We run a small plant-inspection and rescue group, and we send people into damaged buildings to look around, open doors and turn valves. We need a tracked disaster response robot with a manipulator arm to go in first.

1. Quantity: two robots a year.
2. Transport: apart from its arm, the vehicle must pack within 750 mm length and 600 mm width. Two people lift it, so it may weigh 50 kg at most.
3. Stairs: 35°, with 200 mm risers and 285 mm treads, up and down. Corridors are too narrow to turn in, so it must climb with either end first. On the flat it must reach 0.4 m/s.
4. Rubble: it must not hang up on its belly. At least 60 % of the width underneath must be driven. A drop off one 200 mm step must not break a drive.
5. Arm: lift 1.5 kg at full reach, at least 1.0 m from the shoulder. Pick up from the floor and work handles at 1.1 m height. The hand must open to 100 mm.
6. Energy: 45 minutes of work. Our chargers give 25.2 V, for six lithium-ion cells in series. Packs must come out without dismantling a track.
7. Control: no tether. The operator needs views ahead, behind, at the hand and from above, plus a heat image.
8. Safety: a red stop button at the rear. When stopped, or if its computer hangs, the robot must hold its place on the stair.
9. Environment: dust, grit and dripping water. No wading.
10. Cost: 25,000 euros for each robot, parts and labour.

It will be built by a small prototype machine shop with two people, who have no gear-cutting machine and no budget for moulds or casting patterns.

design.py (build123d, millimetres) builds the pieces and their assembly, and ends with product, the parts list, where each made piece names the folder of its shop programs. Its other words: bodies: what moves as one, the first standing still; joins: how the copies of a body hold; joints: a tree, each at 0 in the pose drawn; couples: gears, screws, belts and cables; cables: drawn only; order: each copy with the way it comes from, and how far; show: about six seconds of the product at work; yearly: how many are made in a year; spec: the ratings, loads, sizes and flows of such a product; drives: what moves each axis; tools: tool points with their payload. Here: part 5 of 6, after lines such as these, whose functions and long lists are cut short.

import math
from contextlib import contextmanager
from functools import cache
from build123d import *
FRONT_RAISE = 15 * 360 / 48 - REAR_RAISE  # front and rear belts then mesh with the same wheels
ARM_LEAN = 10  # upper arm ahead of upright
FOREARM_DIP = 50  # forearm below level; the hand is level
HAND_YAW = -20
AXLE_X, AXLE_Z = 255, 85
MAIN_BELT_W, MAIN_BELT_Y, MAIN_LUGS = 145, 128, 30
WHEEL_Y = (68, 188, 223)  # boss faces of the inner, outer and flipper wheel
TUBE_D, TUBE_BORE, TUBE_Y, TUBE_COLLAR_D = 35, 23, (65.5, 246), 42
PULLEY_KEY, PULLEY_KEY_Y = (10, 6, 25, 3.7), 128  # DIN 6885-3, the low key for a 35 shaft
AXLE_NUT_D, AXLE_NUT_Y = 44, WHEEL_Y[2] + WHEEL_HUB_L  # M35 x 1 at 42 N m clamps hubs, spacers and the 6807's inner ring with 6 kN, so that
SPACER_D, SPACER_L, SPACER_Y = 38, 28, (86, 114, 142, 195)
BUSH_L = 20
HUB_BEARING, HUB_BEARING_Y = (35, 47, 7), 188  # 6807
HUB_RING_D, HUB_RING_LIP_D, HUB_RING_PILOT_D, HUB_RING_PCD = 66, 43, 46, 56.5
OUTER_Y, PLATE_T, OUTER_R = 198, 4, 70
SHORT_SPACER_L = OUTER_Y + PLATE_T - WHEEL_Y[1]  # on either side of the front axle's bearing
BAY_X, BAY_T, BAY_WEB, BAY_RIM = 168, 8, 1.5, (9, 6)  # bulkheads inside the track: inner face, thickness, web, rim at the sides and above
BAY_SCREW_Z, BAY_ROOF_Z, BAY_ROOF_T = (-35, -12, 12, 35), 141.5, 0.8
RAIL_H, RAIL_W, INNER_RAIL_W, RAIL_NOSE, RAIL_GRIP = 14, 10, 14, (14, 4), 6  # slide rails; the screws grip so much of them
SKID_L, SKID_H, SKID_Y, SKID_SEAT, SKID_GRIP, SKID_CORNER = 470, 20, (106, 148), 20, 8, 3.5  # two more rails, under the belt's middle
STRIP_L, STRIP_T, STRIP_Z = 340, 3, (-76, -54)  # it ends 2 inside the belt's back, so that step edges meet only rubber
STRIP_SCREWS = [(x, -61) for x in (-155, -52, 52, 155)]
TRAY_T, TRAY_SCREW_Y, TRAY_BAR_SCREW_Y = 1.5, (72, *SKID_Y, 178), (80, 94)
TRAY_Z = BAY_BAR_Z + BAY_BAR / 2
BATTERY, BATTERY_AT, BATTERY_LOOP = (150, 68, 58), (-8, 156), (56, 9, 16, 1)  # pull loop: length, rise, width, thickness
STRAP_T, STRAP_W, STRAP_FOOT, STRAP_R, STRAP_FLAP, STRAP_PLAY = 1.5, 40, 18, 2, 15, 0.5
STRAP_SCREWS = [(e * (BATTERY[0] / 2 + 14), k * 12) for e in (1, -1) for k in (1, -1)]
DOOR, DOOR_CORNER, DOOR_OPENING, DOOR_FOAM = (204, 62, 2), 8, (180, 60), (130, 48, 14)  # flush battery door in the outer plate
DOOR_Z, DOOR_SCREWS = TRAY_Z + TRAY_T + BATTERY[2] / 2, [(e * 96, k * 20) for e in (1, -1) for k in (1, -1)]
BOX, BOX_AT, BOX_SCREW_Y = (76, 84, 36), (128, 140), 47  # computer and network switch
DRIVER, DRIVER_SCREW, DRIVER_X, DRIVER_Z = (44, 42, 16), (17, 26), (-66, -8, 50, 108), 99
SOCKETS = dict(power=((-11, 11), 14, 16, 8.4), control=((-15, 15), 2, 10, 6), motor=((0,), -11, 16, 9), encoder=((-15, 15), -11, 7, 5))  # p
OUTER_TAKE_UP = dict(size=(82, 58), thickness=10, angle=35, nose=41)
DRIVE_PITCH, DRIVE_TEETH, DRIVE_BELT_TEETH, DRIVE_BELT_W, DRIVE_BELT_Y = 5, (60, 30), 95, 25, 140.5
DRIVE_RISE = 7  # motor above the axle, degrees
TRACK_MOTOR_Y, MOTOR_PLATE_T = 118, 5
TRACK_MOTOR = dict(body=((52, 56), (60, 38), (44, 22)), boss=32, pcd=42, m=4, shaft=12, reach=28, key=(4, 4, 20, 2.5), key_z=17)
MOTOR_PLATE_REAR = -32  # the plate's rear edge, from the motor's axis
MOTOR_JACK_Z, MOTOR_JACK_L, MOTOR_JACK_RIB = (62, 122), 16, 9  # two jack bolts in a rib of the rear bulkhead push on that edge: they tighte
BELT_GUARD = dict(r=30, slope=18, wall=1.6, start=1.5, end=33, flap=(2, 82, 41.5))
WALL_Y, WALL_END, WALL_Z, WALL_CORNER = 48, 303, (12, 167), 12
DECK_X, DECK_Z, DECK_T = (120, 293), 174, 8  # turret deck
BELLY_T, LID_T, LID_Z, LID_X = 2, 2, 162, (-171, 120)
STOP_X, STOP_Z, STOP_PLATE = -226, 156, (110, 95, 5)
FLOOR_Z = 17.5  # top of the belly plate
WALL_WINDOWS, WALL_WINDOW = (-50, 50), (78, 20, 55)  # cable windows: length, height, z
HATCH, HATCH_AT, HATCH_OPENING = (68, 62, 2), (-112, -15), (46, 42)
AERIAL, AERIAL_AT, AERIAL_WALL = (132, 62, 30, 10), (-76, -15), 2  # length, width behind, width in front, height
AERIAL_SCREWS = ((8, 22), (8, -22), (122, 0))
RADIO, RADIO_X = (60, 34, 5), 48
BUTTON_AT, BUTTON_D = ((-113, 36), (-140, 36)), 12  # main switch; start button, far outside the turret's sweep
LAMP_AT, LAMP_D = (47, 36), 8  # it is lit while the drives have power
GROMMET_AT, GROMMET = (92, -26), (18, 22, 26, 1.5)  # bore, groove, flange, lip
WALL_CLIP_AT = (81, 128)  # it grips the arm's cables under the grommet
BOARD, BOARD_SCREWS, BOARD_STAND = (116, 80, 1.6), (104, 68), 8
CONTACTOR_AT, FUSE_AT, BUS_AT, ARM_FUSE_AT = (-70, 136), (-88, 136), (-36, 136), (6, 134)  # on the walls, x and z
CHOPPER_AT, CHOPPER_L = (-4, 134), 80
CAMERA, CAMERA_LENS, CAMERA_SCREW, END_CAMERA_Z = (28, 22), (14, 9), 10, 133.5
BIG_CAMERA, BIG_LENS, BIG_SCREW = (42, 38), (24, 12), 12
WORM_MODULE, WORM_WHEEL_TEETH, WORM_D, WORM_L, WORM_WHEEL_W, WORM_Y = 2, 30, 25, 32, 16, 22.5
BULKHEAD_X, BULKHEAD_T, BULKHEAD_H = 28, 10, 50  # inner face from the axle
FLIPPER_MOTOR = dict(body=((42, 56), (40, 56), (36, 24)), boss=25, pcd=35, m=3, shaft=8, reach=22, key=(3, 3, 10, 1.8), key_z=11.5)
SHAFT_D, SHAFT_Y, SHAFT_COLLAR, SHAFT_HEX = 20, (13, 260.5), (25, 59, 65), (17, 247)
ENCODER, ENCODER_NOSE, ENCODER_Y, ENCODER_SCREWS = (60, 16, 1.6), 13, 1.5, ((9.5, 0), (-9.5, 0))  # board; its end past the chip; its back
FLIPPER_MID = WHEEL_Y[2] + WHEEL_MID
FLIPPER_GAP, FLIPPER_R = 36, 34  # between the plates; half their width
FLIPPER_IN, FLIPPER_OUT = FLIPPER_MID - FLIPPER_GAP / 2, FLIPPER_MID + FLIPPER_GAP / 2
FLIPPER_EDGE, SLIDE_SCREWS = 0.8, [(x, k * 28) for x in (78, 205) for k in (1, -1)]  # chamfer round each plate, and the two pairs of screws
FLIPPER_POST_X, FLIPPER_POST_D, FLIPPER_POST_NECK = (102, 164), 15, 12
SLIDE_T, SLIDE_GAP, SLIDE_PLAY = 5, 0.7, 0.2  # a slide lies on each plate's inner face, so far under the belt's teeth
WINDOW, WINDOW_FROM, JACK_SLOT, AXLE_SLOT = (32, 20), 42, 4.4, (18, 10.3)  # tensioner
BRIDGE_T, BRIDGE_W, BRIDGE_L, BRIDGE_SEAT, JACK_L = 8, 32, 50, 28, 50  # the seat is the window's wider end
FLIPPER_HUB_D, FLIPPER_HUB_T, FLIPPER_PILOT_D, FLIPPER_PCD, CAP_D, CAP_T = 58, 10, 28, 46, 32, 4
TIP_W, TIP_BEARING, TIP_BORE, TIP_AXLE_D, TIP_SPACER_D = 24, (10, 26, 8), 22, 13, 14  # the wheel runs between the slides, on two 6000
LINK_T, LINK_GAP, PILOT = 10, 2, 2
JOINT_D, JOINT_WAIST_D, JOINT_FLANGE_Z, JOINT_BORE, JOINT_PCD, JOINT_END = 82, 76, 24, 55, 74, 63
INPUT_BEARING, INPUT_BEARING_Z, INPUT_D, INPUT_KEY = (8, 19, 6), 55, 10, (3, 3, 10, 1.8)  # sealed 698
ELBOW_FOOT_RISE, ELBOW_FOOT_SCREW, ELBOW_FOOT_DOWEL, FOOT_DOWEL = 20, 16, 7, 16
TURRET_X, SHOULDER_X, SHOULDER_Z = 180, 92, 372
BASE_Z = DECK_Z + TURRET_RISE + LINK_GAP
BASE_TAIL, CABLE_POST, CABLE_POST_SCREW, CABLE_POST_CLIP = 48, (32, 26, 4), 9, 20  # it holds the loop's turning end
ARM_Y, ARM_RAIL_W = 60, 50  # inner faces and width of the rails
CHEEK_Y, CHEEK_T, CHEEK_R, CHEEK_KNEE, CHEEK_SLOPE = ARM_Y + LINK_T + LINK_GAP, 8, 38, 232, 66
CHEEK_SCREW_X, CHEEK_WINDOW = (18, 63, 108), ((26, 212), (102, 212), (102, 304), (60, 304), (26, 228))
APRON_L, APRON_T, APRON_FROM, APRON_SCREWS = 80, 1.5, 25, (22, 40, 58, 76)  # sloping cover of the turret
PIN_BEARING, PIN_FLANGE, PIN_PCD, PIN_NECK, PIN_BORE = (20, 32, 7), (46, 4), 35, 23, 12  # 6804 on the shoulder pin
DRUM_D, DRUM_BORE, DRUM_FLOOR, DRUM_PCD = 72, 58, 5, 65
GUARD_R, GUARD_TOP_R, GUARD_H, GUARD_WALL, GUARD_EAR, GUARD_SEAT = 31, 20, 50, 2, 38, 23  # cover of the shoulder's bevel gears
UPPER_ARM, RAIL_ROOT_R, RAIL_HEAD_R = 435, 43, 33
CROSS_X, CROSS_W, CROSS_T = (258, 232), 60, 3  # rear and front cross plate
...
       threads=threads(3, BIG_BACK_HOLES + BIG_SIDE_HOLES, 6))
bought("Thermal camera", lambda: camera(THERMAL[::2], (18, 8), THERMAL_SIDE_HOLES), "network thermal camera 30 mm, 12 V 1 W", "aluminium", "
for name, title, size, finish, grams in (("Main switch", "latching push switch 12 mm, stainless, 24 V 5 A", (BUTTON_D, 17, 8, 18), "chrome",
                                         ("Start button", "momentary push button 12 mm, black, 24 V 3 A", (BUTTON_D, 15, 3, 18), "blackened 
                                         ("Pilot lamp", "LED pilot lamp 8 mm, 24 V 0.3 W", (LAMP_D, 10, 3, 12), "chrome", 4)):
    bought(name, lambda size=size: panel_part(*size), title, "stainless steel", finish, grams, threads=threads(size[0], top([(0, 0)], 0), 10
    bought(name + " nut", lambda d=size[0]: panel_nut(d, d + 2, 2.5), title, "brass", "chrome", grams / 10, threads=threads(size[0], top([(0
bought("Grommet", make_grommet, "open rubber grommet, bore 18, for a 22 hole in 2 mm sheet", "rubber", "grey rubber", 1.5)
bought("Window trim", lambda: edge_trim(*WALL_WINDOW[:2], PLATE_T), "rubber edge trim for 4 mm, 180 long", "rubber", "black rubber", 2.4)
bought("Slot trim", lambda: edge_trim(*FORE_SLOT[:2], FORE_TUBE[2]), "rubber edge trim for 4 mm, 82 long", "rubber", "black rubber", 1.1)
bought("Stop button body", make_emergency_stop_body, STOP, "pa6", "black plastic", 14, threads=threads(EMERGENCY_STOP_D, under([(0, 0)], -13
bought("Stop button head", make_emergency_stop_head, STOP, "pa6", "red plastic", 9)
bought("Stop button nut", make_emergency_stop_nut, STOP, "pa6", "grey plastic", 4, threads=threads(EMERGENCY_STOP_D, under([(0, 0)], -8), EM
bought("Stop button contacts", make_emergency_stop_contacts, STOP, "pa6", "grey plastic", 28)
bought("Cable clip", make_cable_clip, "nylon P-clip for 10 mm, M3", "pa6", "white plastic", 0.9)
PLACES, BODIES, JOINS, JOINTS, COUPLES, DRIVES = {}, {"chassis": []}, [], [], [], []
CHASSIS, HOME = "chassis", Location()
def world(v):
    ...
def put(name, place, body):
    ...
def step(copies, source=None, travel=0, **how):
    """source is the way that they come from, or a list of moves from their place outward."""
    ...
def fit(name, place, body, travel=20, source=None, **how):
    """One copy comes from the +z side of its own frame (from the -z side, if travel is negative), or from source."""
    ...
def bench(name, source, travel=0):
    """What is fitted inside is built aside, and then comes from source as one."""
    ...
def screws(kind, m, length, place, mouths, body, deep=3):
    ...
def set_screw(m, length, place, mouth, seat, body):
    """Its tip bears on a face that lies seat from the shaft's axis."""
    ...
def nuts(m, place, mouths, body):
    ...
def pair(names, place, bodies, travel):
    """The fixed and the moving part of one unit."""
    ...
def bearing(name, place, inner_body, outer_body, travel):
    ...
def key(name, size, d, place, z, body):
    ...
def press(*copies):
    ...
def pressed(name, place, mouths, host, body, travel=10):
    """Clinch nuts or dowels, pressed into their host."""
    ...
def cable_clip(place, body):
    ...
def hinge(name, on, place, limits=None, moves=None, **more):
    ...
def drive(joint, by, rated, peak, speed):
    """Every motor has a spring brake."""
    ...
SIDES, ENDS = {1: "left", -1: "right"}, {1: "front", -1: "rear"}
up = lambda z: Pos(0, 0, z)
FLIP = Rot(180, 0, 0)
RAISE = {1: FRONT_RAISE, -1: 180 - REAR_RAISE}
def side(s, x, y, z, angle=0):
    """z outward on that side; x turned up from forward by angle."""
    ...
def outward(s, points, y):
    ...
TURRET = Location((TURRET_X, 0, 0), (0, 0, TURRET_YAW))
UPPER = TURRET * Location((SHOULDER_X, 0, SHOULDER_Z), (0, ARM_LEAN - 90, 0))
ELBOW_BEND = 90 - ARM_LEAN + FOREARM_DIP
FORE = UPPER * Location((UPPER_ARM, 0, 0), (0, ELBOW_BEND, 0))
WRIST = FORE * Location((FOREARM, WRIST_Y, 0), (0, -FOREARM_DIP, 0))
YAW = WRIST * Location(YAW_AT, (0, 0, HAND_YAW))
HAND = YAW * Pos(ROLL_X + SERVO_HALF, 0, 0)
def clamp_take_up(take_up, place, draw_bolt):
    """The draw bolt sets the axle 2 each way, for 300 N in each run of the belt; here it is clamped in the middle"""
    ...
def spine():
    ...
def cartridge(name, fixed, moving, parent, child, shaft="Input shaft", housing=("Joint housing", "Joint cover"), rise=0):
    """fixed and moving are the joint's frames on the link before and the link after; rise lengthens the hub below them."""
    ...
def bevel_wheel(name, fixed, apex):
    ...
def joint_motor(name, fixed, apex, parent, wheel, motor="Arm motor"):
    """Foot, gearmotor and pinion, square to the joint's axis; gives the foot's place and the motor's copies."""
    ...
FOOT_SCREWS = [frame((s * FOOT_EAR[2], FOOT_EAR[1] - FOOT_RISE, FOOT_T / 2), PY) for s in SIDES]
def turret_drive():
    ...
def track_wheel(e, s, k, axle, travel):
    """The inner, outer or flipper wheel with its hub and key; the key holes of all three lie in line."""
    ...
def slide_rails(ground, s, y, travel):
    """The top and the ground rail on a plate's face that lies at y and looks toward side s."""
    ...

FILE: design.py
def track(s):
    names = {-1: f"{SIDES[s]} track", 1: f"{SIDES[s]} front axle"}
    rotor, wheels = f"{SIDES[s]} track motor", {}
    motor_axis = side(s, TRACK_MOTOR_AT[0], TRACK_MOTOR_Y, TRACK_MOTOR_AT[1])
    turning = side(s, TRACK_MOTOR_AT[0], 0, TRACK_MOTOR_AT[1], DRIVE_RISE + DRIVE_LOOP.second_gap)
    for x in DRIVER_X:
        fit("Servo driver", frame((x, s * WALL_OUT, DRIVER_Z), PY * s, PX * -s), CHASSIS, 150)
    screws(BUTTON, 3, 5, HOME, outward(s, WALL_HOLES["drivers"], WALL_OUT + 2), CHASSIS)
    slide_rails("Inner ground rail", s, s * WALL_OUT, 150)
    with bench(rotor, PY * s, 200):
        fit("Track motor plate", motor_axis if s < 0 else motor_axis * up(MOTOR_PLATE_T) * FLIP, CHASSIS)
        motor = pair(("Track motor", "Track motor shaft"), (motor_axis, turning * up(TRACK_MOTOR_Y)), (CHASSIS, rotor), -35)
        screws(BUTTON, 4, 12, motor_axis * up(MOTOR_PLATE_T), motor_holes(TRACK_MOTOR), CHASSIS)
        key("Track motor key", size := TRACK_MOTOR["key"], TRACK_MOTOR["shaft"], turning, TRACK_MOTOR_Y + TRACK_MOTOR["key_z"], rotor)
        small = fit("Motor pulley", turning * up(DRIVE_BELT_Y), rotor, 28)
        set_screw(4, 6, turning * up(DRIVE_BELT_Y), PULLEY_SET[0], key_top(size, TRACK_MOTOR["shaft"]), rotor)
    for place in outward(s, WALL_HOLES["posts"], TRACK_MOTOR_Y + MOTOR_PLATE_T):
        fit("Large washer", place, CHASSIS, 30)
    screws(CAP, 5, 16, HOME, outward(s, WALL_HOLES["posts"], TRACK_MOTOR_Y + MOTOR_PLATE_T + 1.2), CHASSIS)
    for e, axle in names.items():
        axis = side(s, e * AXLE_X, 0, AXLE_Z, FRONT_RAISE)
        with bench(axle, PY * s, 200):
            tube = fit("Wheel tube", axis, axle)
            press(fit("Thrust bush", axis * up(THRUST_Y), axle, -25), tube)
            press(fit("Shaft bush", axis * up(TUBE_Y[1] - 0.5 - BUSH_L), axle, 25), tube)
            wheels[e] = track_wheel(e, s, 0, axle, 185)
            fit("Wheel spacer", axis * up(SPACER_Y[0]), axle, 165)
            if e < 0:
                key("Pulley key", PULLEY_KEY, TUBE_D, axis, PULLEY_KEY_Y, axle)
            else:
                fit("Wheel spacer", axis * up(SPACER_Y[1]), axle, 140)
        if e < 0:  # with the motor slid in, the belt goes straight onto its pulley and the axle's pulley into the belt: it passes no flange
            screws(BOLT, 4, MOTOR_JACK_L, HOME, [frame((TRACK_MOTOR_AT[0] + MOTOR_PLATE_REAR - MOTOR_JACK_L, s * y, z), -PX) for y, z in MOTOR_JACKS], CHASSIS)
            short = fit("Drive belt", side(-1, -AXLE_X, -s * DRIVE_BELT_Y, AXLE_Z, DRIVE_RISE), CHASSIS, 140, PY * s)
            large = fit("Axle pulley", axis * up(DRIVE_BELT_Y), axle, 150)
        fit("Wheel spacer", axis * up(SPACER_Y[2]), axle, 110)
        track_wheel(e, s, 1, axle, 95)
        if e > 0:
            fit("Short spacer", axis * up(WHEEL_Y[1]), axle, 75)
        hinge(axle, CHASSIS, frame((e * AXLE_X, s * MAIN_BELT_Y, AXLE_Z), PY))
    fit(f"{SIDES[s].title()} belt guard", motor_axis * up(MOTOR_PLATE_T), CHASSIS, 80)
    screws(BUTTON, 3, 8, HOME, [frame((BELT_GUARD["flap"][0] - BAY_X, s * y, z), PX) for y, z in BELT_GUARD_HOLES], CHASSIS)
    with bench(f"{SIDES[s]} tray", PY * s, 150):
        tray = fit("Tray", up(TRAY_Z) if s > 0 else up(TRAY_Z + TRAY_T) * FLIP, CHASSIS)
        pressed("Clinch nut", HOME, under([(x, s * y) for x, y in TRAY_NUTS], TRAY_Z), tray, CHASSIS)
        fit("Battery strap", pack := Location((BATTERY_AT[0], s * BATTERY_AT[1], TRAY_Z + TRAY_T), (0, 0, 90 - 90 * s)), CHASSIS, 10)
        screws(BUTTON, 3, 6, pack, top(STRAP_SCREWS, STRAP_T), CHASSIS)
        fit("Computer" if s > 0 else "Network switch", box := Pos(BOX_AT[0], s * BOX_AT[1], TRAY_Z + TRAY_T), CHASSIS, 10)
        screws(BUTTON, 3, 6, box, top(BOX_SCREWS, 2), CHASSIS)
    screws(CAP, 3, 10, HOME, top([(x, s * y) for x, y in TRAY_SCREWS], TRAY_Z + TRAY_T), CHASSIS)
    screws(BUTTON, 3, 8, HOME, under([(x, s * (BAY_MID + y)) for x, y in BAY_SHEET_SCREWS if BAY_MID + y not in SKID_Y], TRAY_Z), CHASSIS)
    for y in SKID_Y:
        fit("Skid", skid := frame((0, s * y + RAIL_W / 2, 0), -PY, PX), CHASSIS, 30, -PZ)
        screws(CAP, 3, 16, skid, SKID_SCREWS, CHASSIS)
    fit("Bay roof", Pos(0, s * BAY_MID, BAY_ROOF_Z) * (HOME if s > 0 else up(BAY_ROOF_T) * FLIP), CHASSIS, 150, PY * s)
    screws(BUTTON, 3, 6, HOME, top([(x, s * (BAY_MID + y)) for x, y in BAY_SHEET_SCREWS], BAY_ROOF_Z + BAY_ROOF_T), CHASSIS)
    plate = frame((0, s * OUTER_Y, AXLE_Z), PY * s, PX * -s)
    opening = plate * Pos(0, DOOR_Z - AXLE_Z)
    with bench(f"{SIDES[s]} outer plate", PY * s, 85):
        pressed("Clinch nut", opening, under(DOOR_SCREWS), fit("Left outer plate" if s > 0 else "Outer plate", plate, CHASSIS), CHASSIS)
        housing = fit("Hub bearing ring", ring := side(s, -AXLE_X, HUB_BEARING_Y, AXLE_Z), CHASSIS, -10)
        press(bearing("Hub bearing", ring, names[-1], CHASSIS, -15)[1], housing)
        screws(SUNK, 4, 12, ring, top(circle_of(HUB_RING_PCD, 4, 45), OUTER_Y + PLATE_T - HUB_BEARING_Y), CHASSIS)
        slide_rails("Outer ground rail", -s, s * OUTER_Y, 10)
    screws(SUNK, 4, 12, HOME, outward(s, OUTER_PLATE_SCREWS, OUTER_Y + PLATE_T), CHASSIS)
    belt = fit("Main belt", side(-1, -AXLE_X, -s * MAIN_BELT_Y, AXLE_Z), CHASSIS, in_place="wound")
    with bench(f"{SIDES[s]} take-up", PY * s, 65):
        housing = fit("Outer take up", slide := side(s, AXLE_X, OUTER_Y + PLATE_T, AXLE_Z), CHASSIS)
        press(bearing("Hub bearing", slide, names[1], CHASSIS, -15)[1], housing)
    clamp_take_up(OUTER_TAKE_UP, slide, CAP)
    fit("Guide strip", plate * up(PLATE_T), CHASSIS, 10)
    screws(BUTTON, 3, 6, plate, top(STRIP_SCREWS, PLATE_T + STRIP_T), CHASSIS)
    fit("Battery", pack, CHASSIS, 90, PY * s)
    with bench(f"{SIDES[s]} door", PY * s, 25):  # its foam is squeezed from 14 to 10, and presses the pack against the strap's flap
        door = fit("Battery door", ledge := opening * up(PLATE_T - DOOR[2]), CHASSIS)
        JOINS.append([fit("Door foam", ledge * Pos(-s * BATTERY_AT[0], 0) * FLIP, CHASSIS, 10), door, "glue"])
    screws(BUTTON, 3, 6, opening, top(DOOR_SCREWS, PLATE_T), CHASSIS)
    hinge(rotor, CHASSIS, frame(motor_axis.position, PY))
    COUPLES.append({"follows": rotor, "drive": names[-1], "between": [small, large], "belt": short})
    COUPLES.append({"follows": names[1], "drive": names[-1], "between": [wheels[1], wheels[-1]], "belt": belt})
    drive(names[-1], motor, 20, 45, 375)
    for e, axle in names.items():
        flipper(e, s, axle)

def flipper(e, s, axle):
    body, idler = f"{ENDS[e]} {SIDES[s]} flipper", f"{ENDS[e]} {SIDES[s]} tip wheel"
    arm, axis = side(s, e * AXLE_X, 0, AXLE_Z, RAISE[e]), side(s, e * AXLE_X, 0, AXLE_Z, FRONT_RAISE)
    tip, inner = arm * Pos(FLIPPER_L, 0), arm * up(FLIPPER_IN) * FLIP
    posts = [(x, 0) for x in FLIPPER_POST_X]
    fit("Short spacer" if e > 0 else "Wheel spacer", axis * up(WHEEL_Y[2] - SHORT_SPACER_L if e > 0 else SPACER_Y[3]), axle, 70)
    with bench(body + " inner plate", PY * s, 55):
        press(fit("Inner flipper plate", inner, body), fit("Pivot bush", inner, body, -10))
        fit("Flipper slide", arm * up(FLIPPER_IN), body, 10)
        for place in top(posts, FLIPPER_IN):
            fit("Flipper post", arm * place, body, 10)
        screws(SUNK, 5, 12, inner, top(posts, PLATE_T), body)
        screws(SUNK, 3, 10, inner, top(SLIDE_SCREWS, PLATE_T), body)
    root = track_wheel(e, s, 2, axle, 45)
    fit("Axle nut", axis * up(AXLE_NUT_Y), axle, 25)
    with bench(idler, PY * s, 45):  # the jack bolts set the axle 4 each way in its slots; here it is fixed in the middle
        wheel = fit("Tip wheel", side(s, tip.position.X, FLIPPER_MID - TIP_W / 2, tip.position.Z, RAISE[e] + FLIPPER_LOOP.second_gap), idler)
        pin = fit("Tip axle", middle := tip * up(FLIPPER_MID), body, 45)
        for face in (middle, middle * FLIP):
            rings = bearing("Tip bearing", face * up(TIP_W / 2 - TIP_BEARING[2]), body, idler, 20)
            press(rings[0], pin), press(rings[1], wheel)
            fit("Tip spacer", face * up(TIP_W / 2), body, 10)
        fit("Tension bridge", bridge := arm * frame((FLIPPER_L - WINDOW_FROM, 0, FLIPPER_MID), -PX, PZ), body, 12)
        screws(BOLT, 4, JACK_L, bridge, top([(k * JACK_Y, 0) for k in SIDES], JACK_L + TIP_BEARING[0] / 2 - WINDOW_FROM), body)
    fit("Flipper slide", arm * up(FLIPPER_OUT - SLIDE_T), body, 25)
    belt = fit("Flipper belt", side(-1, e * AXLE_X, -s * FLIPPER_MID, AXLE_Z, RAISE[e]), body, in_place="wound")
    hub = side(s, e * AXLE_X, SHAFT_HEX[1], AXLE_Z, RAISE[e])
    with bench(body + " outer plate", PY * s, 25):
        fit("Outer flipper plate", outer := arm * up(FLIPPER_OUT), body)
        fit("Flipper hub", hub, body, -10)
        screws(SUNK, 5, 12, outer, top(circle_of(FLIPPER_PCD, 6, 30), PLATE_T), body)
    screws(SUNK, 5, 12, outer, top(posts, PLATE_T), body)
    screws(SUNK, 3, 10, outer, top(SLIDE_SCREWS, PLATE_T), body)
    fit("Shaft cap", outer * up(PLATE_T), body, 10)
    screws(SUNK, 6, 16, outer, top([(0, 0)], PLATE_T + CAP_T), body)
    for face in (middle, middle * FLIP):
        fit("Large washer", face * up(FLIPPER_GAP / 2 + PLATE_T), body, 8)
        screws(BUTTON, 5, 10, face, top([(0, 0)], FLIPPER_GAP / 2 + PLATE_T + 1.2), body)
    hinge(idler, body, frame(middle.position, PY))
    COUPLES.append({"follows": idler, "drive": axle, "between": [wheel, root], "belt": belt})


def deck():
    with bench("stop plate", PZ, 55):
        fit("Stop plate", plate := Pos(STOP_X, 0, STOP_Z), CHASSIS)
        pair(("Stop button body", "Stop button head"), panel := plate * up(STOP_PLATE[2]) * Rot(0, 0, 90), (CHASSIS, "stop button"), 25)
        fit("Stop button nut", panel * up(EMERGENCY_STOP_PANEL - STOP_PLATE[2]), CHASSIS, -15)
        fit("Stop button contacts", panel, CHASSIS, -10)
    screws(BUTTON, 3, 10, plate, top(STOP_SCREWS, STOP_PLATE[2]), CHASSIS)
    JOINTS.append({"name": "stop button", "type": "slide", "on": CHASSIS, "moves": "stop button", "at": world(panel.position), "axis": world(-PZ), "range": [0, EMERGENCY_STOP_TRAVEL]})
    with bench("lid", PZ, 25):
        lid = fit("Deck lid", face := up(LID_Z), CHASSIS)
        pressed("Clinch nut", face, under(LID_NUTS), lid, CHASSIS)
        fit("Grommet", face * Pos(*GROMMET_AT), CHASSIS, 10)
        for name, at in zip(("Main switch", "Start button", "Pilot lamp"), (*BUTTON_AT, LAMP_AT)):
            fit(name, face * Pos(*at, LID_T), CHASSIS, 22)
            fit(name + " nut", face * Pos(*at), CHASSIS, -20)
        aerial = face * Pos(*AERIAL_AT, LID_T)
        JOINS.append([fit("Radio", aerial * Pos(RADIO_X, 0), CHASSIS, 10), lid, "glue"])
        fit("Aerial cover", aerial, CHASSIS, 10)
        screws(SUNK, 3, 14, aerial, top(AERIAL_SCREWS, AERIAL[3]), CHASSIS)
        fit("Hatch", hatch := face * Pos(*HATCH_AT, LID_T), CHASSIS, 15)
        screws(BUTTON, 3, 6, hatch, top(HATCH_SCREWS, HATCH[2]), CHASSIS)
    screws(BUTTON, 3, 8, face, top(LID_SCREWS, LID_T), CHASSIS)


def forearm():
    body, fixed, moving = "forearm", UPPER * frame((UPPER_ARM, -ARM_Y - LINK_T, 0), -PY, PX), FORE * frame((0, -ARM_Y - LINK_T, 0), -PY, PX)
    spindle = cartridge("elbow", fixed, moving, "upper arm", body, "Elbow input shaft")
    with bench("forearm tube", -way(fixed), 190):
        fit("Forearm root", root := moving * up(LINK_GAP), body)
        fit("Forearm tube", FORE * Pos(0, FORE_MID, 0), body, 10, way(fixed))
        screws(SUNK, 4, 14, root, under(ROOT_SCREWS), body)
    screws(SUNK, 4, 16, root, under(JOINT_BOLTS), body)
    return fixed, spindle


def arm():
    body, base = "upper arm", way(TURRET * frame((0, 0, 0), PY))
    fixed, moving = TURRET * frame((SHOULDER_X, -CHEEK_Y, SHOULDER_Z), PY, PZ), UPPER * frame((0, -CHEEK_Y, 0), PY, PX)
    right, left = moving * up(LINK_GAP), UPPER * frame((0, ARM_Y + LINK_T, 0), -PY, PX)
    cheeks = {s: TURRET * frame((0, s * (CHEEK_Y + CHEEK_T / 2) + CHEEK_T / 2, 0), -PY, PX) for s in SIDES}
    hinge("shoulder", "turret", fixed, [-90 - ARM_LEAN, 90 - ARM_LEAN], body)
    hinge("elbow", body, FORE * frame((0, 0, 0), PY), [-40 - ELBOW_BEND, 160 - ELBOW_BEND], "forearm")
    with bench("arm", -base, 30):
        cartridge("shoulder", fixed, moving, "turret", body, housing=("Shoulder housing", "Shoulder cover"))
        fit("Right rail", right, body, -45)
        screws(SUNK, 4, 16, right, under(JOINT_BOLTS), body)
        fit("Top bar", tie := UPPER * frame((TOP_BAR_X, 0, -TOP_BAR_Z), PY, -PZ), body, 10)
        screws(SUNK, 5, 16, tie, under([(0, 0)], -ARM_Y - LINK_T), body)
        with bench("forearm", -base, 145):
            elbow, spindle = forearm()
        COUPLES[-1]["ratio"] *= -1  # the elbow's angle is counted against its cartridge's axis
        screws(SUNK, 4, 16, elbow, under(HUB_BOLTS, -LINK_T), body)
        wheel = bevel_wheel("elbow", elbow, ELBOW_APEX)
        with bench("left rail", base, 40):
            rail = fit("Left rail", left, body)
            rings = bearing("Input bearing", left * Pos(UPPER_ARM, 0, LINK_T - INPUT_BEARING[2]), "elbow input", body, 10)
            pivot = bearing("Pin bearing", left, "turret", body, -10)
            fit("Shoulder drum", drum := moving * up(JOINT_END), body, -10)
            screws(SUNK, 4, 16, left, under(DRUM_BOLTS), body)
            with bench("elbow motor", -base, 10):
                _, motor = joint_motor("elbow", elbow, ELBOW_APEX, body, wheel)
            screws(SUNK, 3, 16, left, under([(UPPER_ARM - FOOT_SCREW_X, s * ELBOW_FOOT_SCREW) for s in SIDES]), body)
        press(rings[0], spindle), press(rings[1], rail), press(pivot[1], rail)
        screws(SUNK, 5, 16, tie, top([(0, 0)], ARM_Y + LINK_T), body)
        screws(CAP, 4, 12, drum, top(COVER_BOLTS, DRUM_FLOOR), body, DRUM_L + LINK_T)  # last, when the top bar has lined the rail up
        drive("elbow", motor, 30, 70, 18)
        for k, (name, unit) in enumerate((("Rear cross plate", "Servo driver"), ("Front cross plate", "Camera hub"))):
            plate = UPPER * Location((CROSS_X[k], 0, 0), (180 * k, 0, 0)) * up(ARM_RAIL_W / 2)
            with bench(name.lower(), way(plate), 25):
                fit(name, plate, body)
                fit(unit, box := plate * Pos(0, ARM_BOX_Y) * FLIP, body, 10)
                screws(BUTTON, 3, 5, box, top([(x, -y) for x, y in BOX_EARS], 2), body)
            screws(BUTTON, 3, 10, plate, top(cross_holes(k), CROSS_T), body)
        for x, toward in zip(RAIL_CLIPS, (-PY, -PY, PY)):
            cable_clip(UPPER * frame((x, -ARM_Y - LINK_T / 2, ARM_RAIL_W / 2), PZ, toward), body)
        fit("Camera stalk", stalk := UPPER * Pos(TOP_BAR_X, STALK_Y, -TOP_BAR_Z - TOP_BAR_FLAT[0]) * FLIP, body, 10)
        screws(BUTTON, 3, 10, stalk, top([(0, k * STALK_SCREW) for k in SIDES], STALK_T), body)
        fit("Camera", stalk * Pos(STALK_L, 0, STALK_T + CAMERA[1]), body, 10)
        screws(BUTTON, 3, 10, stalk * Pos(STALK_L, 0), under(CAMERA_SCREWS), body)
        fit("Right cheek", cheeks[-1], "turret", 35)
        screws(SUNK, 4, 14, fixed, under(HUB_BOLTS, -CHEEK_T), "turret")
        wheel = bevel_wheel("shoulder", fixed, BEVEL_APEX)
    feet = [(x, BASE_Z + LINK_T / 2) for x in CHEEK_SCREW_X]
    screws(BUTTON, 5, 16, cheeks[-1], top(feet, CHEEK_T), "turret")
    with bench("shoulder motor", -base, 30):
        foot, motor = joint_motor("shoulder", fixed, BEVEL_APEX, "turret", wheel, "Shoulder motor")
    screws(CAP, 4, 16, foot, FOOT_SCREWS, "turret")
    drive("shoulder", motor, 52, 107, 20)
    fit("Bevel guard", guard := cheeks[-1] * Pos(*SHOULDER, CHEEK_T), "turret", 55)
    screws(SUNK, 3, 30, guard, top(GUARD_SCREWS, GUARD_SEAT), "turret")
    for at in CLIP_SCREWS:
        cable_clip(cheeks[-1] * Location((*at, CHEEK_T), (0, 0, CHEEK_SLOPE + 90)), "turret")
    fit("Left cheek", cheeks[1], "turret", -10)
    screws(BUTTON, 5, 16, cheeks[1], under(feet), "turret")
    press(pivot[0], fit("Shoulder pin", pin := cheeks[1] * Pos(*SHOULDER) * FLIP, "turret", 22))
    screws(BUTTON, 4, 12, pin, top(circle_of(PIN_PCD, 4, 45), PIN_FLANGE[1]), "turret")
    x, z = polar(APRON_FROM, CHEEK_SLOPE, KNEE)
    fit("Turret apron", apron := TURRET * Location((x, 0, z), (0, -CHEEK_SLOPE, 0)), "turret", 10)
    screws(BUTTON, 3, 8, apron, top(APRON_HOLES, APRON_T), "turret")


ROOF = FORE * Pos(0, FORE_MID, FORE_TUBE[1] / 2)
MAST = FORE * frame((MAST_AT[0], FORE_MID, MAST_AT[1]), MAST_WAY, MAST_WAY.cross(PY))
KNUCKLES = [polar(MAST_L + MAST_HEAD_L, MAST_ANGLE, MAST_AT)]
for angle in MAST_LINK_ANGLES[:2]:
    KNUCKLES.append(polar(MAST_LINK[0], angle, KNUCKLES[-1]))
LINKS = [FORE * frame((x, FORE_MID - MAST_HEAD_W / 2 + (k == 1) * MAST_LINK[2], z), -PY, PX) * Rot(0, 0, angle) for k, ((x, z), angle) in enumerate(zip(KNUCKLES, MAST_LINK_ANGLES))]


def forearm_fittings():
    body, thick = "forearm", MAST_LINK[2]
    fit("Cable sleeve", FORE * frame((SLEEVE_X, FORE_MID, 0), PX, PY), body, 170)
    screws(BUTTON, 4, 8, ROOF, top([(SLEEVE_X, 0)], SLEEVE_WALL + 0.3), body)
    fit("Slot trim", FORE * Pos(FORE_SLOT[2], FORE_MID, -FORE_TUBE[1] / 2), body, in_place="wound")
    cable_clip(ROOF * frame((*FORE_CLIP_AT, 0), PZ, PY), body)
    fit("Camera perch", perch := ROOF * Pos(WRIST_CAMERA_AT[0], 0), body, 10)
    screws(BUTTON, 4, 10, ROOF, top([(x, 0) for x in PERCH_SCREW_X], PERCH[2]), body)
    fit("Zoom camera", eye := perch * frame((BIG_CAMERA[1], 0, WRIST_CAMERA_AT[1] - FORE_TUBE[1] / 2), PX, PY), body, 20)
    screws(BUTTON, 3, 10, eye, under(BIG_SCREWS, -BIG_CAMERA[1] - PERCH[2]), body)
    with bench("mast", way(ROOF), 20):  # its three knuckles are aimed by hand and clamped; here they are fixed as set
        fit("Mast foot", ROOF, body)
        fit("Mast tube", MAST, body, 35)
        fit("Mast head", MAST * up(MAST_L), body, 35)
        for z, across in zip(MAST_PINS, (MAST_SOCKET[0], MAST_HEAD_W)):
            screws(BUTTON, 4, 30, MAST, [frame((0, across / 2, z), PY)], body)
            nuts(4, MAST, [frame((0, -across / 2, z), -PY)], body)
        for k, (name, place) in enumerate(zip(("Mast link", "Mast link", "Camera bar"), LINKS)):
            fit(name, place, body, -10 if k == 1 else 10)
            screws(CAP, 5, 20, place, top([(0, 0)], thick * (1 + (k == 1))), body)
            nuts(5, place, under([(0, 0)], (-MAST_LUG_T, 0, -thick)[k]), body)
        fit("Zoom camera", place * frame((MAST_CAMERA_X - BIG_CAMERA[1] / 2, 0, -BIG_CAMERA[0] / 2), -PX, PZ), body, 10, -way(place))
        screws(BUTTON, 3, 10, place, top(MAST_CAMERA_HOLES, thick), body)
        fit("Thermal camera", place * frame((THERMAL_X - THERMAL[2] / 2, 0, thick + THERMAL[0] / 2), -PX, -PZ), body, 10, way(place))
        screws(BUTTON, 3, 10, place, under(THERMAL_HOLES), body)
    screws(BUTTON, 4, 20, ROOF, top([(x, 0) for x in MAST_FOOT_SCREWS], MAST_FOOT_H), body)


def hand():
    body, half = "hand", HAND_SERVO["depth"] / 2
    pivots = HAND * Pos(FINGER_X, FINGER_Y), HAND * Pos(FINGER_X, -FINGER_Y) * FLIP
    faces = lambda points, z: top(points, z) + under(points, -z)
    fit("Palm", palm := HAND * frame((0, 0, 0), PX, PY), body, 10)
    screws(SUNK, 3, 12, palm, top(horn_screws(SERVO), PALM_T), body)
    with bench("fingers", way(palm), 20):
        servo = pair(("Hand servo", "Hand servo horn"), pivots[0], (body, "finger"), 10)
        fit("Hand plate", HAND * up(-half - HAND_PLATE_T), body, -10)
        fit("Finger pivot", pivots[1], "second finger", -10)
        fit("Hand plate", HAND * up(half), body, 10)
        screws(BUTTON, 2.5, 6, pivots[0], faces(HAND_SERVO_SCREWS, half + HAND_PLATE_T), body)
        sectors = []
        for name, finger_body, place in zip(("Driven finger", "Following finger"), ("finger", "second finger"), pivots):
            sectors.append([fit(name, place * up(FINGER_Z), finger_body, 10), fit(name, place * up(-FINGER_Z - FINGER_T), finger_body, -10)])
            m, length, holes = (2.5, 8, horn_screws(HAND_SERVO)) if finger_body == "finger" else (4, 10, [(0, 0)])
            screws(BUTTON, m, length, place, faces(holes, FINGER_Z + FINGER_T), finger_body)
            with bench(finger_body + " tip", place.x_axis.direction, 50):
                tip = fit("Finger tip", grip := place * frame((0, TIP_Y, 0), -PY, PX), finger_body)
                for k in (1, -1):
                    JOINS.append([fit("Finger pad", grip * Pos(0, k * (FINGER_Z - PAD_W / 2)), finger_body, 10), tip, "glue"])
            screws(CAP, 3, 45, place, top(bolts := [(x, TIP_Y) for x in TIP_BOLT_X], FINGER_Z + FINGER_T), finger_body)
            nuts(3, place, under(bolts, -FINGER_Z - FINGER_T), finger_body)
    screws(BUTTON, 3, 8, HAND, faces([(PALM_T / 2, y) for y in PALM_SCREW_Y], half + HAND_PLATE_T), body)
    hinge("finger", body, pivots[0], [0, FINGER_OPEN])
    hinge("second finger", body, pivots[1] * FLIP)
    COUPLES.append({"follows": "second finger", "drive": "finger", "ratio": -1, "between": [sectors[1][1], sectors[0][0]]})
    drive("finger", servo, 4, 5, 30)


def wrist():
    names, saddle = ("Wrist servo", "Wrist servo horn"), WRIST * frame((SERVO["width"] / 2, 0, 0), PX, PY)
    forks = {s: FORE * frame((FOREARM, WRIST_Y + s * FORK_GAP / 2, 0), PY * s, PX) for s in SIDES}
    hinge("wrist pitch", "forearm", WRIST * frame((0, 0, 0), PY), [FOREARM_DIP - 100, FOREARM_DIP + 100], "wrist")
    hinge("wrist yaw", "wrist", YAW, [-90 - HAND_YAW, 90 - HAND_YAW], "yaw link")
    hinge("wrist roll", "yaw link", HAND * frame((0, 0, 0), PX), [-180, 180], "hand")  # as far as the hand's open cable loop goes
    bolts = [(x - FOREARM, 0) for x in FORK_X]
    fit("Fork plate", forks[-1], "forearm", 10)
    for place in top(bolts, -FORK_GAP):
        fit("Fork post", forks[-1] * place, "forearm", -35)
    screws(BUTTON, 5, 16, forks[-1], top(bolts, FORK_T), "forearm")
    with bench("wrist", way(forks[1]), 20):
        fit("Wrist saddle", saddle, "wrist")
        step(yaw := [put(names[0], WRIST * Pos(*YAW_AT), "wrist"), put(names[1], YAW, "yaw link")], way(saddle), 10)
        screws(SUNK, 3, 12, saddle, under(YAW_SCREWS), "wrist")
        for s in SIDES:
            step(pitch := [put(names[0], WRIST * frame((0, s * PITCH_SERVO_Y, 0), PY * s, PZ), "wrist"), put(names[1], forks[s] * up(-SERVO_HALF), "forearm")], -way(saddle), 10)
        screws(BUTTON, 3, 12, saddle, top(SADDLE_SCREWS, SADDLE_T), "wrist")
        with bench("roll servo", YAW.x_axis.direction, 45):
            roll = pair(names, YAW * frame((ROLL_X, 0, 0), PX, PY), ("yaw link", "hand"), 10)
            for face in (YAW, YAW * FLIP):
                fit("Yaw plate", face * up(SERVO_HALF), "yaw link", 10)
                screws(BUTTON, 3, 8, face, top(ROLL_SCREWS, SERVO_HALF + YAW_PLATE_T), "yaw link")
            hand()
        for face in (YAW, YAW * FLIP):
            screws(BUTTON, 3, 8, face, top(horn_screws(SERVO), SERVO_HALF + YAW_PLATE_T), "yaw link")
    fit("Fork plate", forks[1], "forearm", 10)
    screws(BUTTON, 5, 12, forks[1], top(bolts, FORK_T), "forearm")
    for place in forks.values():
        screws(BUTTON, 3, 8, place, top(horn_screws(SERVO), FORK_T), "forearm")
    drive("wrist pitch", pitch, 12, 20, 45)  # two servos share it, and one of them is named
    drive("wrist yaw", yaw, 6, 10, 45), drive("wrist roll", roll, 6, 10, 90)


spine()
turret_drive()
deck()
for s in SIDES:
    track(s)
arm()
forearm_fittings()
wrist()

@cache
def shape(name):
    return PARTS[name][0]()


def copies(name):
    return [shape(name).moved(place) for place in PLACES[name]]


# ================================================================ cables
# Supply: two packs in parallel (25.2 V when full, 30 A each; charged outside) -> main fuse 40 A -> contactor 60 A -> bus block; 4 mm2 leads.
#   Motor rail, 25.2 V 40 A, 4 mm2: from the bus block along each wall's four drivers (15 A each), to the arm's fuse, and to the brake
#   chopper, which burns what the motors give back (about 90 W down a stair) above 27 V and passes the heat into the left wall.
#   Arm, 25.2 V 10 A: from that fuse by 1 mm2 to the elbow's driver, and on by 0.75 mm2 from servo to servo.
#   Logic, 25.2 V 4 A: from the 5 A fuse beside the main one, by 1 mm2, through the power board and the main switch to three converters on that board.
#   12 V 3 A: computer. 12 V 3 A: network switch, which powers the cameras and their hub. 5 V 1 A: radio.
# Drivers, from the rear, on both walls: track motor (8 A), rear flipper motor and front flipper motor (4 A each, with the
#   encoders of their shafts); the last is the turret's on the right (2 A) and the shoulder's on the left (4 A). The elbow's (2 A) is
#   on the upper arm. One cable takes a motor's phases, encoder and brake. The five servos (1.5 A each) hang on one chain behind it.
# Control: one cable with a CAN pair and a 24 V stop pair, power board -> left drivers from the front -> right drivers from the rear ->
#   up the arm -> elbow's driver. CAN comes to the board in the computer's signal cable, and goes on in the servos' cable; computer and hand
#   servo terminate it. The radio and all six cameras are on Ethernet; each of the arm's four has a lead of its own from the hub.
# Stop: the button's two contacts lie in the holding circuit of the board's stop relay, which only the start button picks up. Behind it
#   lies the watchdog's relay, which a timer drops 0.2 s after the computer's last heartbeat and picks up again when the beat returns.
#   Either relay cuts the stop pair, and the contactor's coil with the pilot lamp. Without the stop pair all nine drivers cut their torque and
#   their brake outputs, whatever CAN says and even while the motors feed the rail down a stair. The spring brakes close, the rail dies,
#   and with it the brakes of wrist (10 N m a servo) and fingers (5 N m) close. The board reports the stop relay to the computer.
# Plugs on the board (JST): supply VH 4, main switch VH 3, both 12 V outlets VH 2, contactor XH 2, stop button XH 3, drivers XH 4, computer's
#   signals XH 5, start button XA 2, radio PH 2.
# Each joint has an open loop for its whole range. Plugs, lugs and the ties that bundle the loops are left off
CABLES = []
RED, JET, PALE, GREY, BLUE = "red rubber", "black rubber", "white rubber", "grey rubber", "blue rubber"
BEND = 3.4  # radius of a bend, in cable diameters
PLUGS = {"supply": (-37, -29), "coil": (-40, 29), "stop": (-50, 0), "main switch": (-10, 29), "start": (-26, 29), "computer": (34, 29), "switch": (34, -29), "radio": (12, -29),
         "control": (5, 29), "signals": (20, 29)}
SUPPLY_POLE, SWITCH_POLE = 6, 4  # their wires take the outer poles of a four-pole and a three-pole JST VH
PLUG_Z = FLOOR_Z - BELLY_T + BOARD_STAND + BOARD[2]
DRIVER_Y, WINDOW_Z, POLE_GAP = WALL_OUT + DRIVER[2], WALL_WINDOW[2], 7.2
STUD_Y, STUD_Z, PACK_Y, PORT_X = 17 - WALL_Y, FUSE_AT[1], BATTERY_AT[1] - BATTERY[1] / 2, BOX_AT[0] - BOX[0] / 2
MOTOR_END_X = AXLE_X - BULKHEAD_X - BULKHEAD_T - MOTOR_PLATE_T - sum(length for _, length in FLIPPER_MOTOR["body"])


def cable(d, finish, *runs):
    """A run is (body, its frame, corners); its corners are rounded, and from one run to the next the cable hangs free."""
    through = []
    for body, place, corners in runs:
        points = [(place * Pos(*corner)).position for corner in corners]
        legs = [b - a for a, b in zip(points, points[1:])]
        marks = [(points[0], legs[0])]
        for k, (before, after) in enumerate(zip(legs, legs[1:])):
            room = min(before.length * (0.48 if k else 0.95), after.length * (0.48 if k < len(legs) - 2 else 0.95))
            cut = min(room, max(2 * d, BEND * d * math.tan(math.radians(before.get_angle(after) / 2))))
            marks += [(points[k + 1] - before.normalized() * cut, before), (points[k + 1] + after.normalized() * cut, after)]
        through += [[body, world(at), world(leg.normalized())] for at, leg in marks + [(points[-1], legs[-1])]]
    CABLES.append({"d": d, "finish": finish, "through": through})


def inside(d, finish, *corners):
    cable(d, finish, (CHASSIS, HOME, corners))


def bundled(corners, offset):
    """The corners of a cable that starts at offset from a bundle's middle line, and keeps its place in it."""
    points = [Vector(corner) for corner in corners]
    legs = [(b - a).normalized() for a, b in zip(points, points[1:])]
    run = [points[0] + Vector(offset)]
    for point, before, after in zip(points[1:], legs, legs[1:] + legs[-1:]):
        run.append(run[-1] + before * (point - run[-1]).dot(before + after) / before.dot(before + after))
    return [tuple(point) for point in run]


def from_driver(s, k, socket, y, n=0, pole=0):
    """Straight out of a wall driver's rear (n = 0) or front socket as far as y, which leaves 16 for the plug before the bend."""
    places, height, *_ = SOCKETS[socket]
    x, z = DRIVER_X[k] + places[n] + pole * POLE_GAP / 2, DRIVER_Z + height
    return (x, s * DRIVER_Y, z), (x, s * y, z)


def from_elbow_driver(socket, n, z):
    places, across, *_ = SOCKETS[socket]
    at = CROSS_X[0] + places[n], ARM_BOX_Y - across
    return (*at, ARM_RAIL_W / 2 - DRIVER[2]), (*at, z)


def from_hub(x, y, z):
    at = CROSS_X[1] + x, y - ARM_BOX_Y
    return (*at, DRIVER[2] - ARM_RAIL_W / 2), (*at, z)


def from_board(plug, z, aside=0):
    x, y = PLUGS[plug]
    return (x + aside, y, PLUG_Z), (x + aside, y, z)


def to_port(s, x, y, z):
    return (x, s * y, z), (PORT_X, s * y, z)


def chassis_cables():
    stop_z, upper = STOP_Z + STOP_PLATE[2] - EMERGENCY_STOP_DEEP + 8, STUD_Z + 4.5
    for s in SIDES:
        lane, level = 3 * s - 12, STUD_Z - 4.5 * (s < 0)
        to_stud = lambda x, z, stud: [(x, lane, z), (stud, lane, level), (stud, STUD_Y, level)]
        for finish, start, high, x, stud in ((RED, 6, 137, -69, -100), (JET, 0, 131, -45, -24)):  # long enough to draw the pack out
            inside(4, finish, (start, s * PACK_Y, 72), (start, s * 108, 72), (start, s * 108, high), (x, s * 108, high), (x, s * 108, 60), *to_stud(x, 60, stud))
        for finish, pole, x, stud in ((RED, -1, -63, -40), (JET, 1, -57, -32)):
            inside(4, finish, *from_driver(s, 0, "power", 114, 0, pole), (x, s * 114, WINDOW_Z), *to_stud(x, WINDOW_Z, stud))
        for k in range(3):
            for d, finish, socket, y, pole in ((4, RED, "power", 98, 1), (4, JET, "power", 103, -1), (3, BLUE, "control", 95, 0)):
                inside(d, finish, *from_driver(s, k, socket, y, 1, pole), *from_driver(s, k + 1, socket, y, 0, -pole)[::-1])
        inside(5, JET, *from_driver(s, 0, "motor", 101), (-49, s * 101, WINDOW_Z), (-49, s * 20, WINDOW_Z), (-88, s * 20, TRACK_MOTOR_AT[1]),
               (TRACK_MOTOR_AT[0] + TRACK_MOTOR["body"][2][0] / 2, s * 20, TRACK_MOTOR_AT[1]))
        for e, k, motor_x, encoder_x in ((-1, 1, -18, -33), (1, 2, 32, 27)):
            inside(4.5, JET, *from_driver(s, k, "motor", 100), (motor_x, s * 100, 53), (motor_x, s * WORM_Y, 48), (e * MOTOR_END_X, s * WORM_Y, 48))
            inside(2.5, GREY, *from_driver(s, k, "encoder", 93), (encoder_x, s * 93, WINDOW_Z), (encoder_x, s * 24, WINDOW_Z), (encoder_x + e * 14, s * 24, 67), (e * 165, s * 24, 67),
                   (e * 190, s * 3.2, AXLE_Z + 5), (e * (AXLE_X + ENCODER_NOSE - ENCODER[0]), s * 3.2, AXLE_Z + 5))
        inside(1.5, RED, (PLUGS["stop"][0], 3 * s, PLUG_Z), (PLUGS["stop"][0], 3 * s, 72), (-112, 5 * s, 128), (-170, 5 * s, 128), (-190, 5 * s, stop_z), (STOP_X + 13, 5 * s, stop_z))
        plug = "computer" if s > 0 else "switch"
        inside(3, RED, *from_board(plug, 44), (43, s * 41, 50), *to_port(s, 43, 116, 50))
    inside(1.5, RED, (STOP_X - 13, 5, stop_z), (STOP_X - 25, 5, stop_z), (STOP_X - 25, -5, stop_z), (STOP_X - 13, -5, stop_z))
    inside(4, RED, (-76, STUD_Y, STUD_Z), (-76, -15, STUD_Z), (-82, 1, STUD_Z), (-82, 17, STUD_Z))
    inside(4, RED, (-58, 17, STUD_Z), (-58, 2, STUD_Z), (-48, -16, STUD_Z), (-48, STUD_Y, STUD_Z))
    inside(2.5, RED, *from_board("supply", 78, -SUPPLY_POLE), (FUSE_AT[0], -20, 118), (FUSE_AT[0], -20, STUD_Z), (FUSE_AT[0], STUD_Y, STUD_Z))
    inside(2.5, JET, *from_board("supply", 78, SUPPLY_POLE), (-32, -34, 105), (-32, -34, STUD_Z - 14))
    for finish, a, b, y, z in ((RED, -48, ARM_FUSE_AT[0] - 12, -4, 145), (JET, -24, ARM_FUSE_AT[0] - 4, -14, 140)):
        inside(4, finish, (a, STUD_Y, upper), (a, y, z), (b, y, z), (b, STUD_Y, z - 8))
    for finish, a, b, y in ((RED, -40, CHOPPER_AT[0] - 12, 0), (JET, -32, CHOPPER_AT[0] + 12, -6)):
        inside(4, finish, (a, STUD_Y, upper), (a, y, upper), (b, y + 16, STUD_Z), (b, -STUD_Y, STUD_Z))
    button_z, ((main_x, y), (start_x, _)) = LID_Z + LID_T - 18, BUTTON_AT
    for k in (1, -1):
        run = bundled([*from_board("main switch", 78), (main_x + 14, y + 6, 114), (main_x, y, 132), (main_x, y, button_z)], (1.5 * k, 0, 0))
        inside(1.8, GREY, from_board("main switch", 78, k * SWITCH_POLE)[0], *run[1:])
    for corners in ([*from_board("coil", 70), (CONTACTOR_AT[0], 34, 100), (CONTACTOR_AT[0], 34, STUD_Z - 14)],
                    [(CONTACTOR_AT[0], 36, STUD_Z - 14), (CONTACTOR_AT[0], 36, 110), (*LAMP_AT, 110), (*LAMP_AT, LID_Z + LID_T - 12)],
                    [*from_board("start", 74), (main_x + 16, y - 10, 114), (main_x - 3, y - 10, 135), (start_x, y, 135), (start_x, y, button_z)]):
        for k in (1.5, -1.5):
            inside(1.8, GREY, *bundled(corners, (k, 0, 0)))
    inside(3, BLUE, *from_board("signals", 52), *to_port(1, PLUGS["signals"][0], 111, 52)[:1], (52, 111, 68), (PORT_X, 111, 68))
    inside(3, BLUE, *from_board("control", 76), (56, 33, 76), (80, 36, 56), (80, 108, 56), (80, 108, 101), *from_driver(1, 3, "control", 108, 1)[::-1])
    inside(3, BLUE, *from_driver(1, 0, "control", 95), (-74, 95, WINDOW_Z), (-74, -95, WINDOW_Z), *from_driver(-1, 0, "control", 95)[::-1])
    inside(3.5, BLUE, *to_port(1, 49, 110, 56)[::-1], *to_port(-1, 49, 110, 56))  # network
    for e, x, hump in ((-1, 54, [(-200, 0, 101), (-165, 0, 126), (-115, 0, 126), (-85, 0, 101)]), (1, 59, [])):  # the rear one passes over the track motors
        back = e * (AXLE_X + BULKHEAD_X + BULKHEAD_T - CAMERA[1])
        inside(3.5, BLUE, (back, 0, END_CAMERA_Z), (back - e * 12, 0, END_CAMERA_Z), (back - e * 18, 0, 101), *hump, (x, 0, 101), (x, -14, 53), *to_port(-1, x, 104 - 3 * e, 53))
    hole = (AERIAL_AT[0] + RADIO_X + RADIO[0] / 2 + 8, AERIAL_AT[1])
    radio = lambda y: [(hole[0] - 18, hole[1] + y, LID_Z + 5.5), (hole[0] + 1, hole[1] + y, LID_Z + 5.5), (hole[0] + 1, hole[1] + y, 110)]
    inside(2, RED, *radio(-1.5), *from_board("radio", 60)[::-1])
    inside(2.4, BLUE, *radio(1.2), (20, -20, 60), *to_port(-1, 20, 113, 60))
    inside(4, JET, *from_driver(-1, 3, "motor", 98), (72, -92, 55), (72, -18, 55), (31, -16, 92), (31, -8, 104), (31, -6, 117.5))


def turret_loop(k, below):
    """Four cables tied together, from the wall's clip to the turret's. They lie between the spine's walls, lower than all that turns."""
    lay = lambda turn: polar(3.5 if k == 3 else 2.9, turn + (0, 105, 210, 285)[k])
    clip, post, level = (WALL_CLIP_AT[0] + CLIP[3], CLIP_H - WALL_Y), (-BASE_TAIL - CABLE_POST[2] - CLIP_H, 0), (DECK_Z + BASE_Z) / 2 - 1
    low = DECK_Z - 1.5  # the shoulder's motor passes over the far end
    lying = bundled([(*clip, 96), (*clip, 139), (GROMMET_AT[0], -15, level - 1), (74, 8, low), (40, 9, low), (40, 42, low), (70, 42, low)], (*lay(180), 0))
    rising = bundled([(-86, 33, level), (-75, 33, level), (*post, level), (*post, 236), (-46, -46, 218), (-30, -70, 216)], (0, *lay(-20)))
    return (CHASSIS, HOME, [*below, *lying]), ("turret", TURRET, rising)


def arm_cables():
    supply = turret_loop(0, [(ARM_FUSE_AT[0] + 12, -40, ARM_FUSE_AT[1] - 14), (ARM_FUSE_AT[0] + 12, -40, 96)])
    network = turret_loop(1, [*to_port(-1, 65, 100, 60)[::-1], (65, -30, 60)])
    shoulder = turret_loop(2, [*from_driver(1, 3, "motor", 100), (72, 88, 56), (72, 20, 56), (76, -10, 76)])
    commands = turret_loop(3, [*from_driver(-1, 3, "control", 95, 1), (123, -82, 61), (71, -82, 61), (71, -30, 61)])
    slope = TURRET * Location((KNEE[0], -CHEEK_Y - CHEEK_T - CLIP_H, KNEE[1]), (0, -CHEEK_SLOPE, 0)) * up(CLIP[3] - CHEEK_CLIP_IN)
    rail = UPPER * Pos(0, -CLIP[3] - ARM_Y - LINK_T / 2, ARM_RAIL_W / 2 + CLIP_H)
    twisted = lambda k, start, end, steps: [(start + (end - start) * n / steps, *polar(2.6, 120 * (k + n))) for n in range(steps + 1)]
    for k, (d, finish, loop, end) in enumerate(((4.5, PALE, supply, [(200, -52, 32), (216, -36, -21), *from_elbow_driver("power", 0, -21)[::-1]]),
                                                (3, JET, commands, [(200, -46, 38), (220, -22, -18), *from_elbow_driver("control", 0, -18)[::-1]]),
                                                (4.5, GREY, network, [(194, -54, 29), (194, -20, 17), *from_hub(-14, 0, 17)[::-1]]))):
        end = [tuple((rail.inverse() * UPPER * Pos(*corner)).position) for corner in end]
        cable(d, finish, *loop, ("turret", slope, [*twisted(k, CHEEK_CLIPS[0] - 12, CHEEK_CLIPS[1] + 14, 3), (104, 5 - 5 * k, 40), (140, 5 - 5 * k, 78)]),
              ("upper arm", rail, [(52, 2 - 5 * k, 76), (74, 5 - 5 * k, 30), *twisted(k, RAIL_CLIPS[0] - 14, RAIL_CLIPS[1] + 16, 3), *end]))
    cable(4.5, JET, *shoulder, ("turret", TURRET, [(4, -102, 206), (34, -114, 190), (SHOULDER_X - 31, -120, 189)]))
    inside_arm = lambda d, finish, *corners: cable(d, finish, ("upper arm", UPPER, corners))
    inside_arm(4, JET, *from_elbow_driver("motor", 0, -19), (288, -7, -19), (288, 23.8, -6.6))
    inside_arm(3.5, JET, *from_hub(14, 2, 6), (300, 12, 6), (340, 0, -50), (TOP_BAR_X + STALK_L - CAMERA[0] / 2, 0, -50))
    held = lambda k, x: (x, *polar(2.9, (180, 90, 270, 0)[k], (CLIP[3] - ARM_Y - LINK_T / 2, ARM_RAIL_W / 2 + CLIP_H)))
    over = lambda k: [held(k, RAIL_CLIPS[2] - 18), held(k, RAIL_CLIPS[2] + 20), (408, 5 * k - 62, 62), (UPPER_ARM + 10, 5 * k - 68, 66)]  # round the outside of the elbow
    hub = lambda k: [*from_hub(14, 6 * k - 22, 17), (286 + 3 * k, 6 * k - 2, 17), (296 + 3 * k, 3 * k - 42, 20), *over(k)]
    cable(4, JET, ("upper arm", UPPER, [*from_elbow_driver("power", 1, -21), (298, -50, -21), *over(0)]),
          ("forearm", FORE, [(-24, FORE_MID + 6, 62), (16, FORE_MID - 5, 54), (42, FORE_MID - 4, 15), (108, FORE_MID, 10), (152, FORE_MID, -38), (300, FORE_MID, -38)]),
          ("wrist", WRIST, [(-108, -PITCH_SERVO_Y, 20), (-112, -PITCH_SERVO_Y, -30), (-60, -PITCH_SERVO_Y, -74), (8, -PITCH_SERVO_Y, -78), (8, -PITCH_SERVO_Y, -SERVO["tail"])]))
    along = (FORE_MID + FORE_CLIP_AT[1] + CLIP[3], FORE_TUBE[1] / 2 + CLIP_H)
    cable(3.5, JET, ("upper arm", UPPER, hub(1)), ("forearm", FORE, [(-22, -74, 64), (24, -78, 58), (62, *along), (225, *along), (250, -79, 76), (WRIST_CAMERA_AT[0], -79, 78)]))
    cable(3.5, JET, ("upper arm", UPPER, hub(2)), ("forearm", MAST, [(20, -26, 124), (9, -8, 150), (8, -7, MAST_L - 55), (12, -13, MAST_L - 38), (12, -13, MAST_L + 25)]),
          ("forearm", LINKS[0], [(24, 36, -26), (40, 20, -16), (56, 18, -14)]), ("forearm", LINKS[2], [(80, 56, -21), (80, BIG_CAMERA[0] / 2, -21)]))
    cable(3.5, JET, ("upper arm", UPPER, hub(3)), ("forearm", MAST, [(20, -31, 124), (7, -12, 150), (6, -11, MAST_L - 55), (11, -17, MAST_L - 38), (11, -17, MAST_L + 25)]),
          ("forearm", LINKS[0], [(24, 38, -31), (40, 20, -21), (56, 18, -19)]),
          ("forearm", LINKS[2], [(66, 70, -12), (44, 50, 16), (20, 0, 20), (THERMAL_X + THERMAL[2] / 2, 0, 20)]))


def wrist_cables():
    tail = -SERVO["tail"]
    cable(4, JET, ("wrist", WRIST, [(-8, -PITCH_SERVO_Y, tail), (-8, -PITCH_SERVO_Y, tail - 16), (-8, PITCH_SERVO_Y, tail - 16), (-8, PITCH_SERVO_Y, tail)]))
    cable(4, JET, ("wrist", WRIST, [(8, PITCH_SERVO_Y, tail), (8, PITCH_SERVO_Y, tail - 18), (44, 10, tail - 14), (44, 10, YAW_AT[2] - SERVO["depth"] / 2)]))
    cable(4, JET, ("wrist", WRIST, [(44, -15, YAW_AT[2] + SERVO["depth"] / 2), (44, -15, 72)]), ("yaw link", YAW, [(ROLL_X - 8, -26, 50), (ROLL_X - 8, -26, SERVO["width"] / 2)]))
    cable(4, JET, ("yaw link", YAW, [(ROLL_X + 8, -26, -SERVO["width"] / 2), (ROLL_X + 8, -26, -48), (ROLL_X + 12, -26, -62)]), ("hand", HAND, [(8, -42, -78), (22, -66, -70), (22, -58, 0), (20, FINGER_Y - HAND_SERVO["width"] / 2, 0)]))


chassis_cables()
arm_cables()
wrist_cables()


if __name__ == "__main__":
    assembly = Compound(children=[
        *copies("Left spine wall"),  # Left spine wall
        *copies("Bay bar"),  # Bay bar
        *copies("Front bay bulkhead"),  # Front bay bulkhead
        *copies("Rear bay bulkhead"),  # Rear bay bulkhead
        *copies("Motor post"),  # Motor post
        *copies("Countersunk screw M4x12"),  # Countersunk screw M4x12
        *copies("Countersunk screw M5x12"),  # Countersunk screw M5x12
        *copies("Window trim"),  # Window trim
        *copies("Contactor"),  # Contactor
        *copies("Countersunk screw M4x10"),  # Countersunk screw M4x10
        *copies("Brake chopper"),  # Brake chopper
        *copies("Flipper motor plate"),  # Flipper motor plate
        *copies("Flipper motor"),  # Flipper motor
        *copies("Flipper motor shaft"),  # Flipper motor shaft
        *copies("Countersunk screw M3x10"),  # Countersunk screw M3x10
        *copies("Flipper motor key"),  # Flipper motor key
        *copies("Worm bulkhead"),  # Worm bulkhead
        *copies("Small dowel"),  # Small dowel
        *copies("Cap screw M4x12"),  # Cap screw M4x12
        *copies("Worm shaft"),  # Worm shaft
        *copies("Worm bearing inner ring"),  # Worm bearing inner ring
        *copies("Worm bearing outer ring"),  # Worm bearing outer ring
        *copies("Worm key"),  # Worm key
        *copies("Worm"),  # Worm
        *copies("Worm spacer"),  # Worm spacer
        *copies("Thrust bearing inner ring"),  # Thrust bearing inner ring
        *copies("Thrust bearing outer ring"),  # Thrust bearing outer ring
        *copies("Spine bar"),  # Spine bar
        *copies("Right spine wall"),  # Right spine wall
        *copies("Cable clip"),  # Cable clip
        *copies("Button screw M3x6"),  # Button screw M3x6
        *copies("Main fuse"),  # Main fuse
        *copies("Bus block"),  # Bus block
        *copies("Arm fuse"),  # Arm fuse
        *copies("Encoder holder"),  # Encoder holder
        *copies("Flipper encoder"),  # Flipper encoder
        *copies("Encoder collar"),  # Encoder collar
        *copies("Button screw M2.5x6"),  # Button screw M2.5x6
        *copies("Limiter hub"),  # Limiter hub
        *copies("Worm wheel"),  # Worm wheel
        *copies("Limiter flange"),  # Limiter flange
        *copies("Disc spring"),  # Disc spring
        *copies("Limiter nut"),  # Limiter nut
        *copies("Inner take up"),  # Inner take up
        *copies("Shaft bearing inner ring"),  # Shaft bearing inner ring
        *copies("Shaft bearing outer ring"),  # Shaft bearing outer ring
        *copies("Shaft seal"),  # Shaft seal
        *copies("Flipper shaft"),  # Flipper shaft
        *copies("Limiter spacer"),  # Limiter spacer
        *copies("Shaft key"),  # Shaft key
        *copies("Magnet carrier"),  # Magnet carrier
        *copies("Magnet"),  # Magnet
        *copies("Draw lug"),  # Draw lug
        *copies("Washer"),  # Washer
        *copies("Button screw M4x14"),  # Button screw M4x14
        *copies("Hexagon bolt M5x20"),  # Hexagon bolt M5x20
        *copies("Button screw M5x16"),  # Button screw M5x16
        *copies("Set screw M4x4"),  # Set screw M4x4
        *copies("Worm hood"),  # Worm hood
        *copies("Cap screw M3x10"),  # Cap screw M3x10
        *copies("End cover"),  # End cover
        *copies("Camera"),  # Camera
        *copies("Button screw M3x8"),  # Button screw M3x8
        *copies("Button screw M4x12"),  # Button screw M4x12
        *copies("Shaft bearing ring"),  # Shaft bearing ring
        *copies("Cap screw M4x8"),  # Cap screw M4x8
        *copies("Belly plate"),  # Belly plate
        *copies("Standoff"),  # Standoff
        *copies("Power board"),  # Power board
        *copies("Turret hub"),  # Turret hub
        *copies("Dowel"),  # Dowel
        *copies("Roller bearing inner ring"),  # Roller bearing inner ring
        *copies("Roller bearing outer ring"),  # Roller bearing outer ring
        *copies("Turret spacer"),  # Turret spacer
        *copies("Input bearing inner ring"),  # Input bearing inner ring
        *copies("Input bearing outer ring"),  # Input bearing outer ring
        *copies("Flexspline"),  # Flexspline
        *copies("Cap screw M5x12"),  # Cap screw M5x12
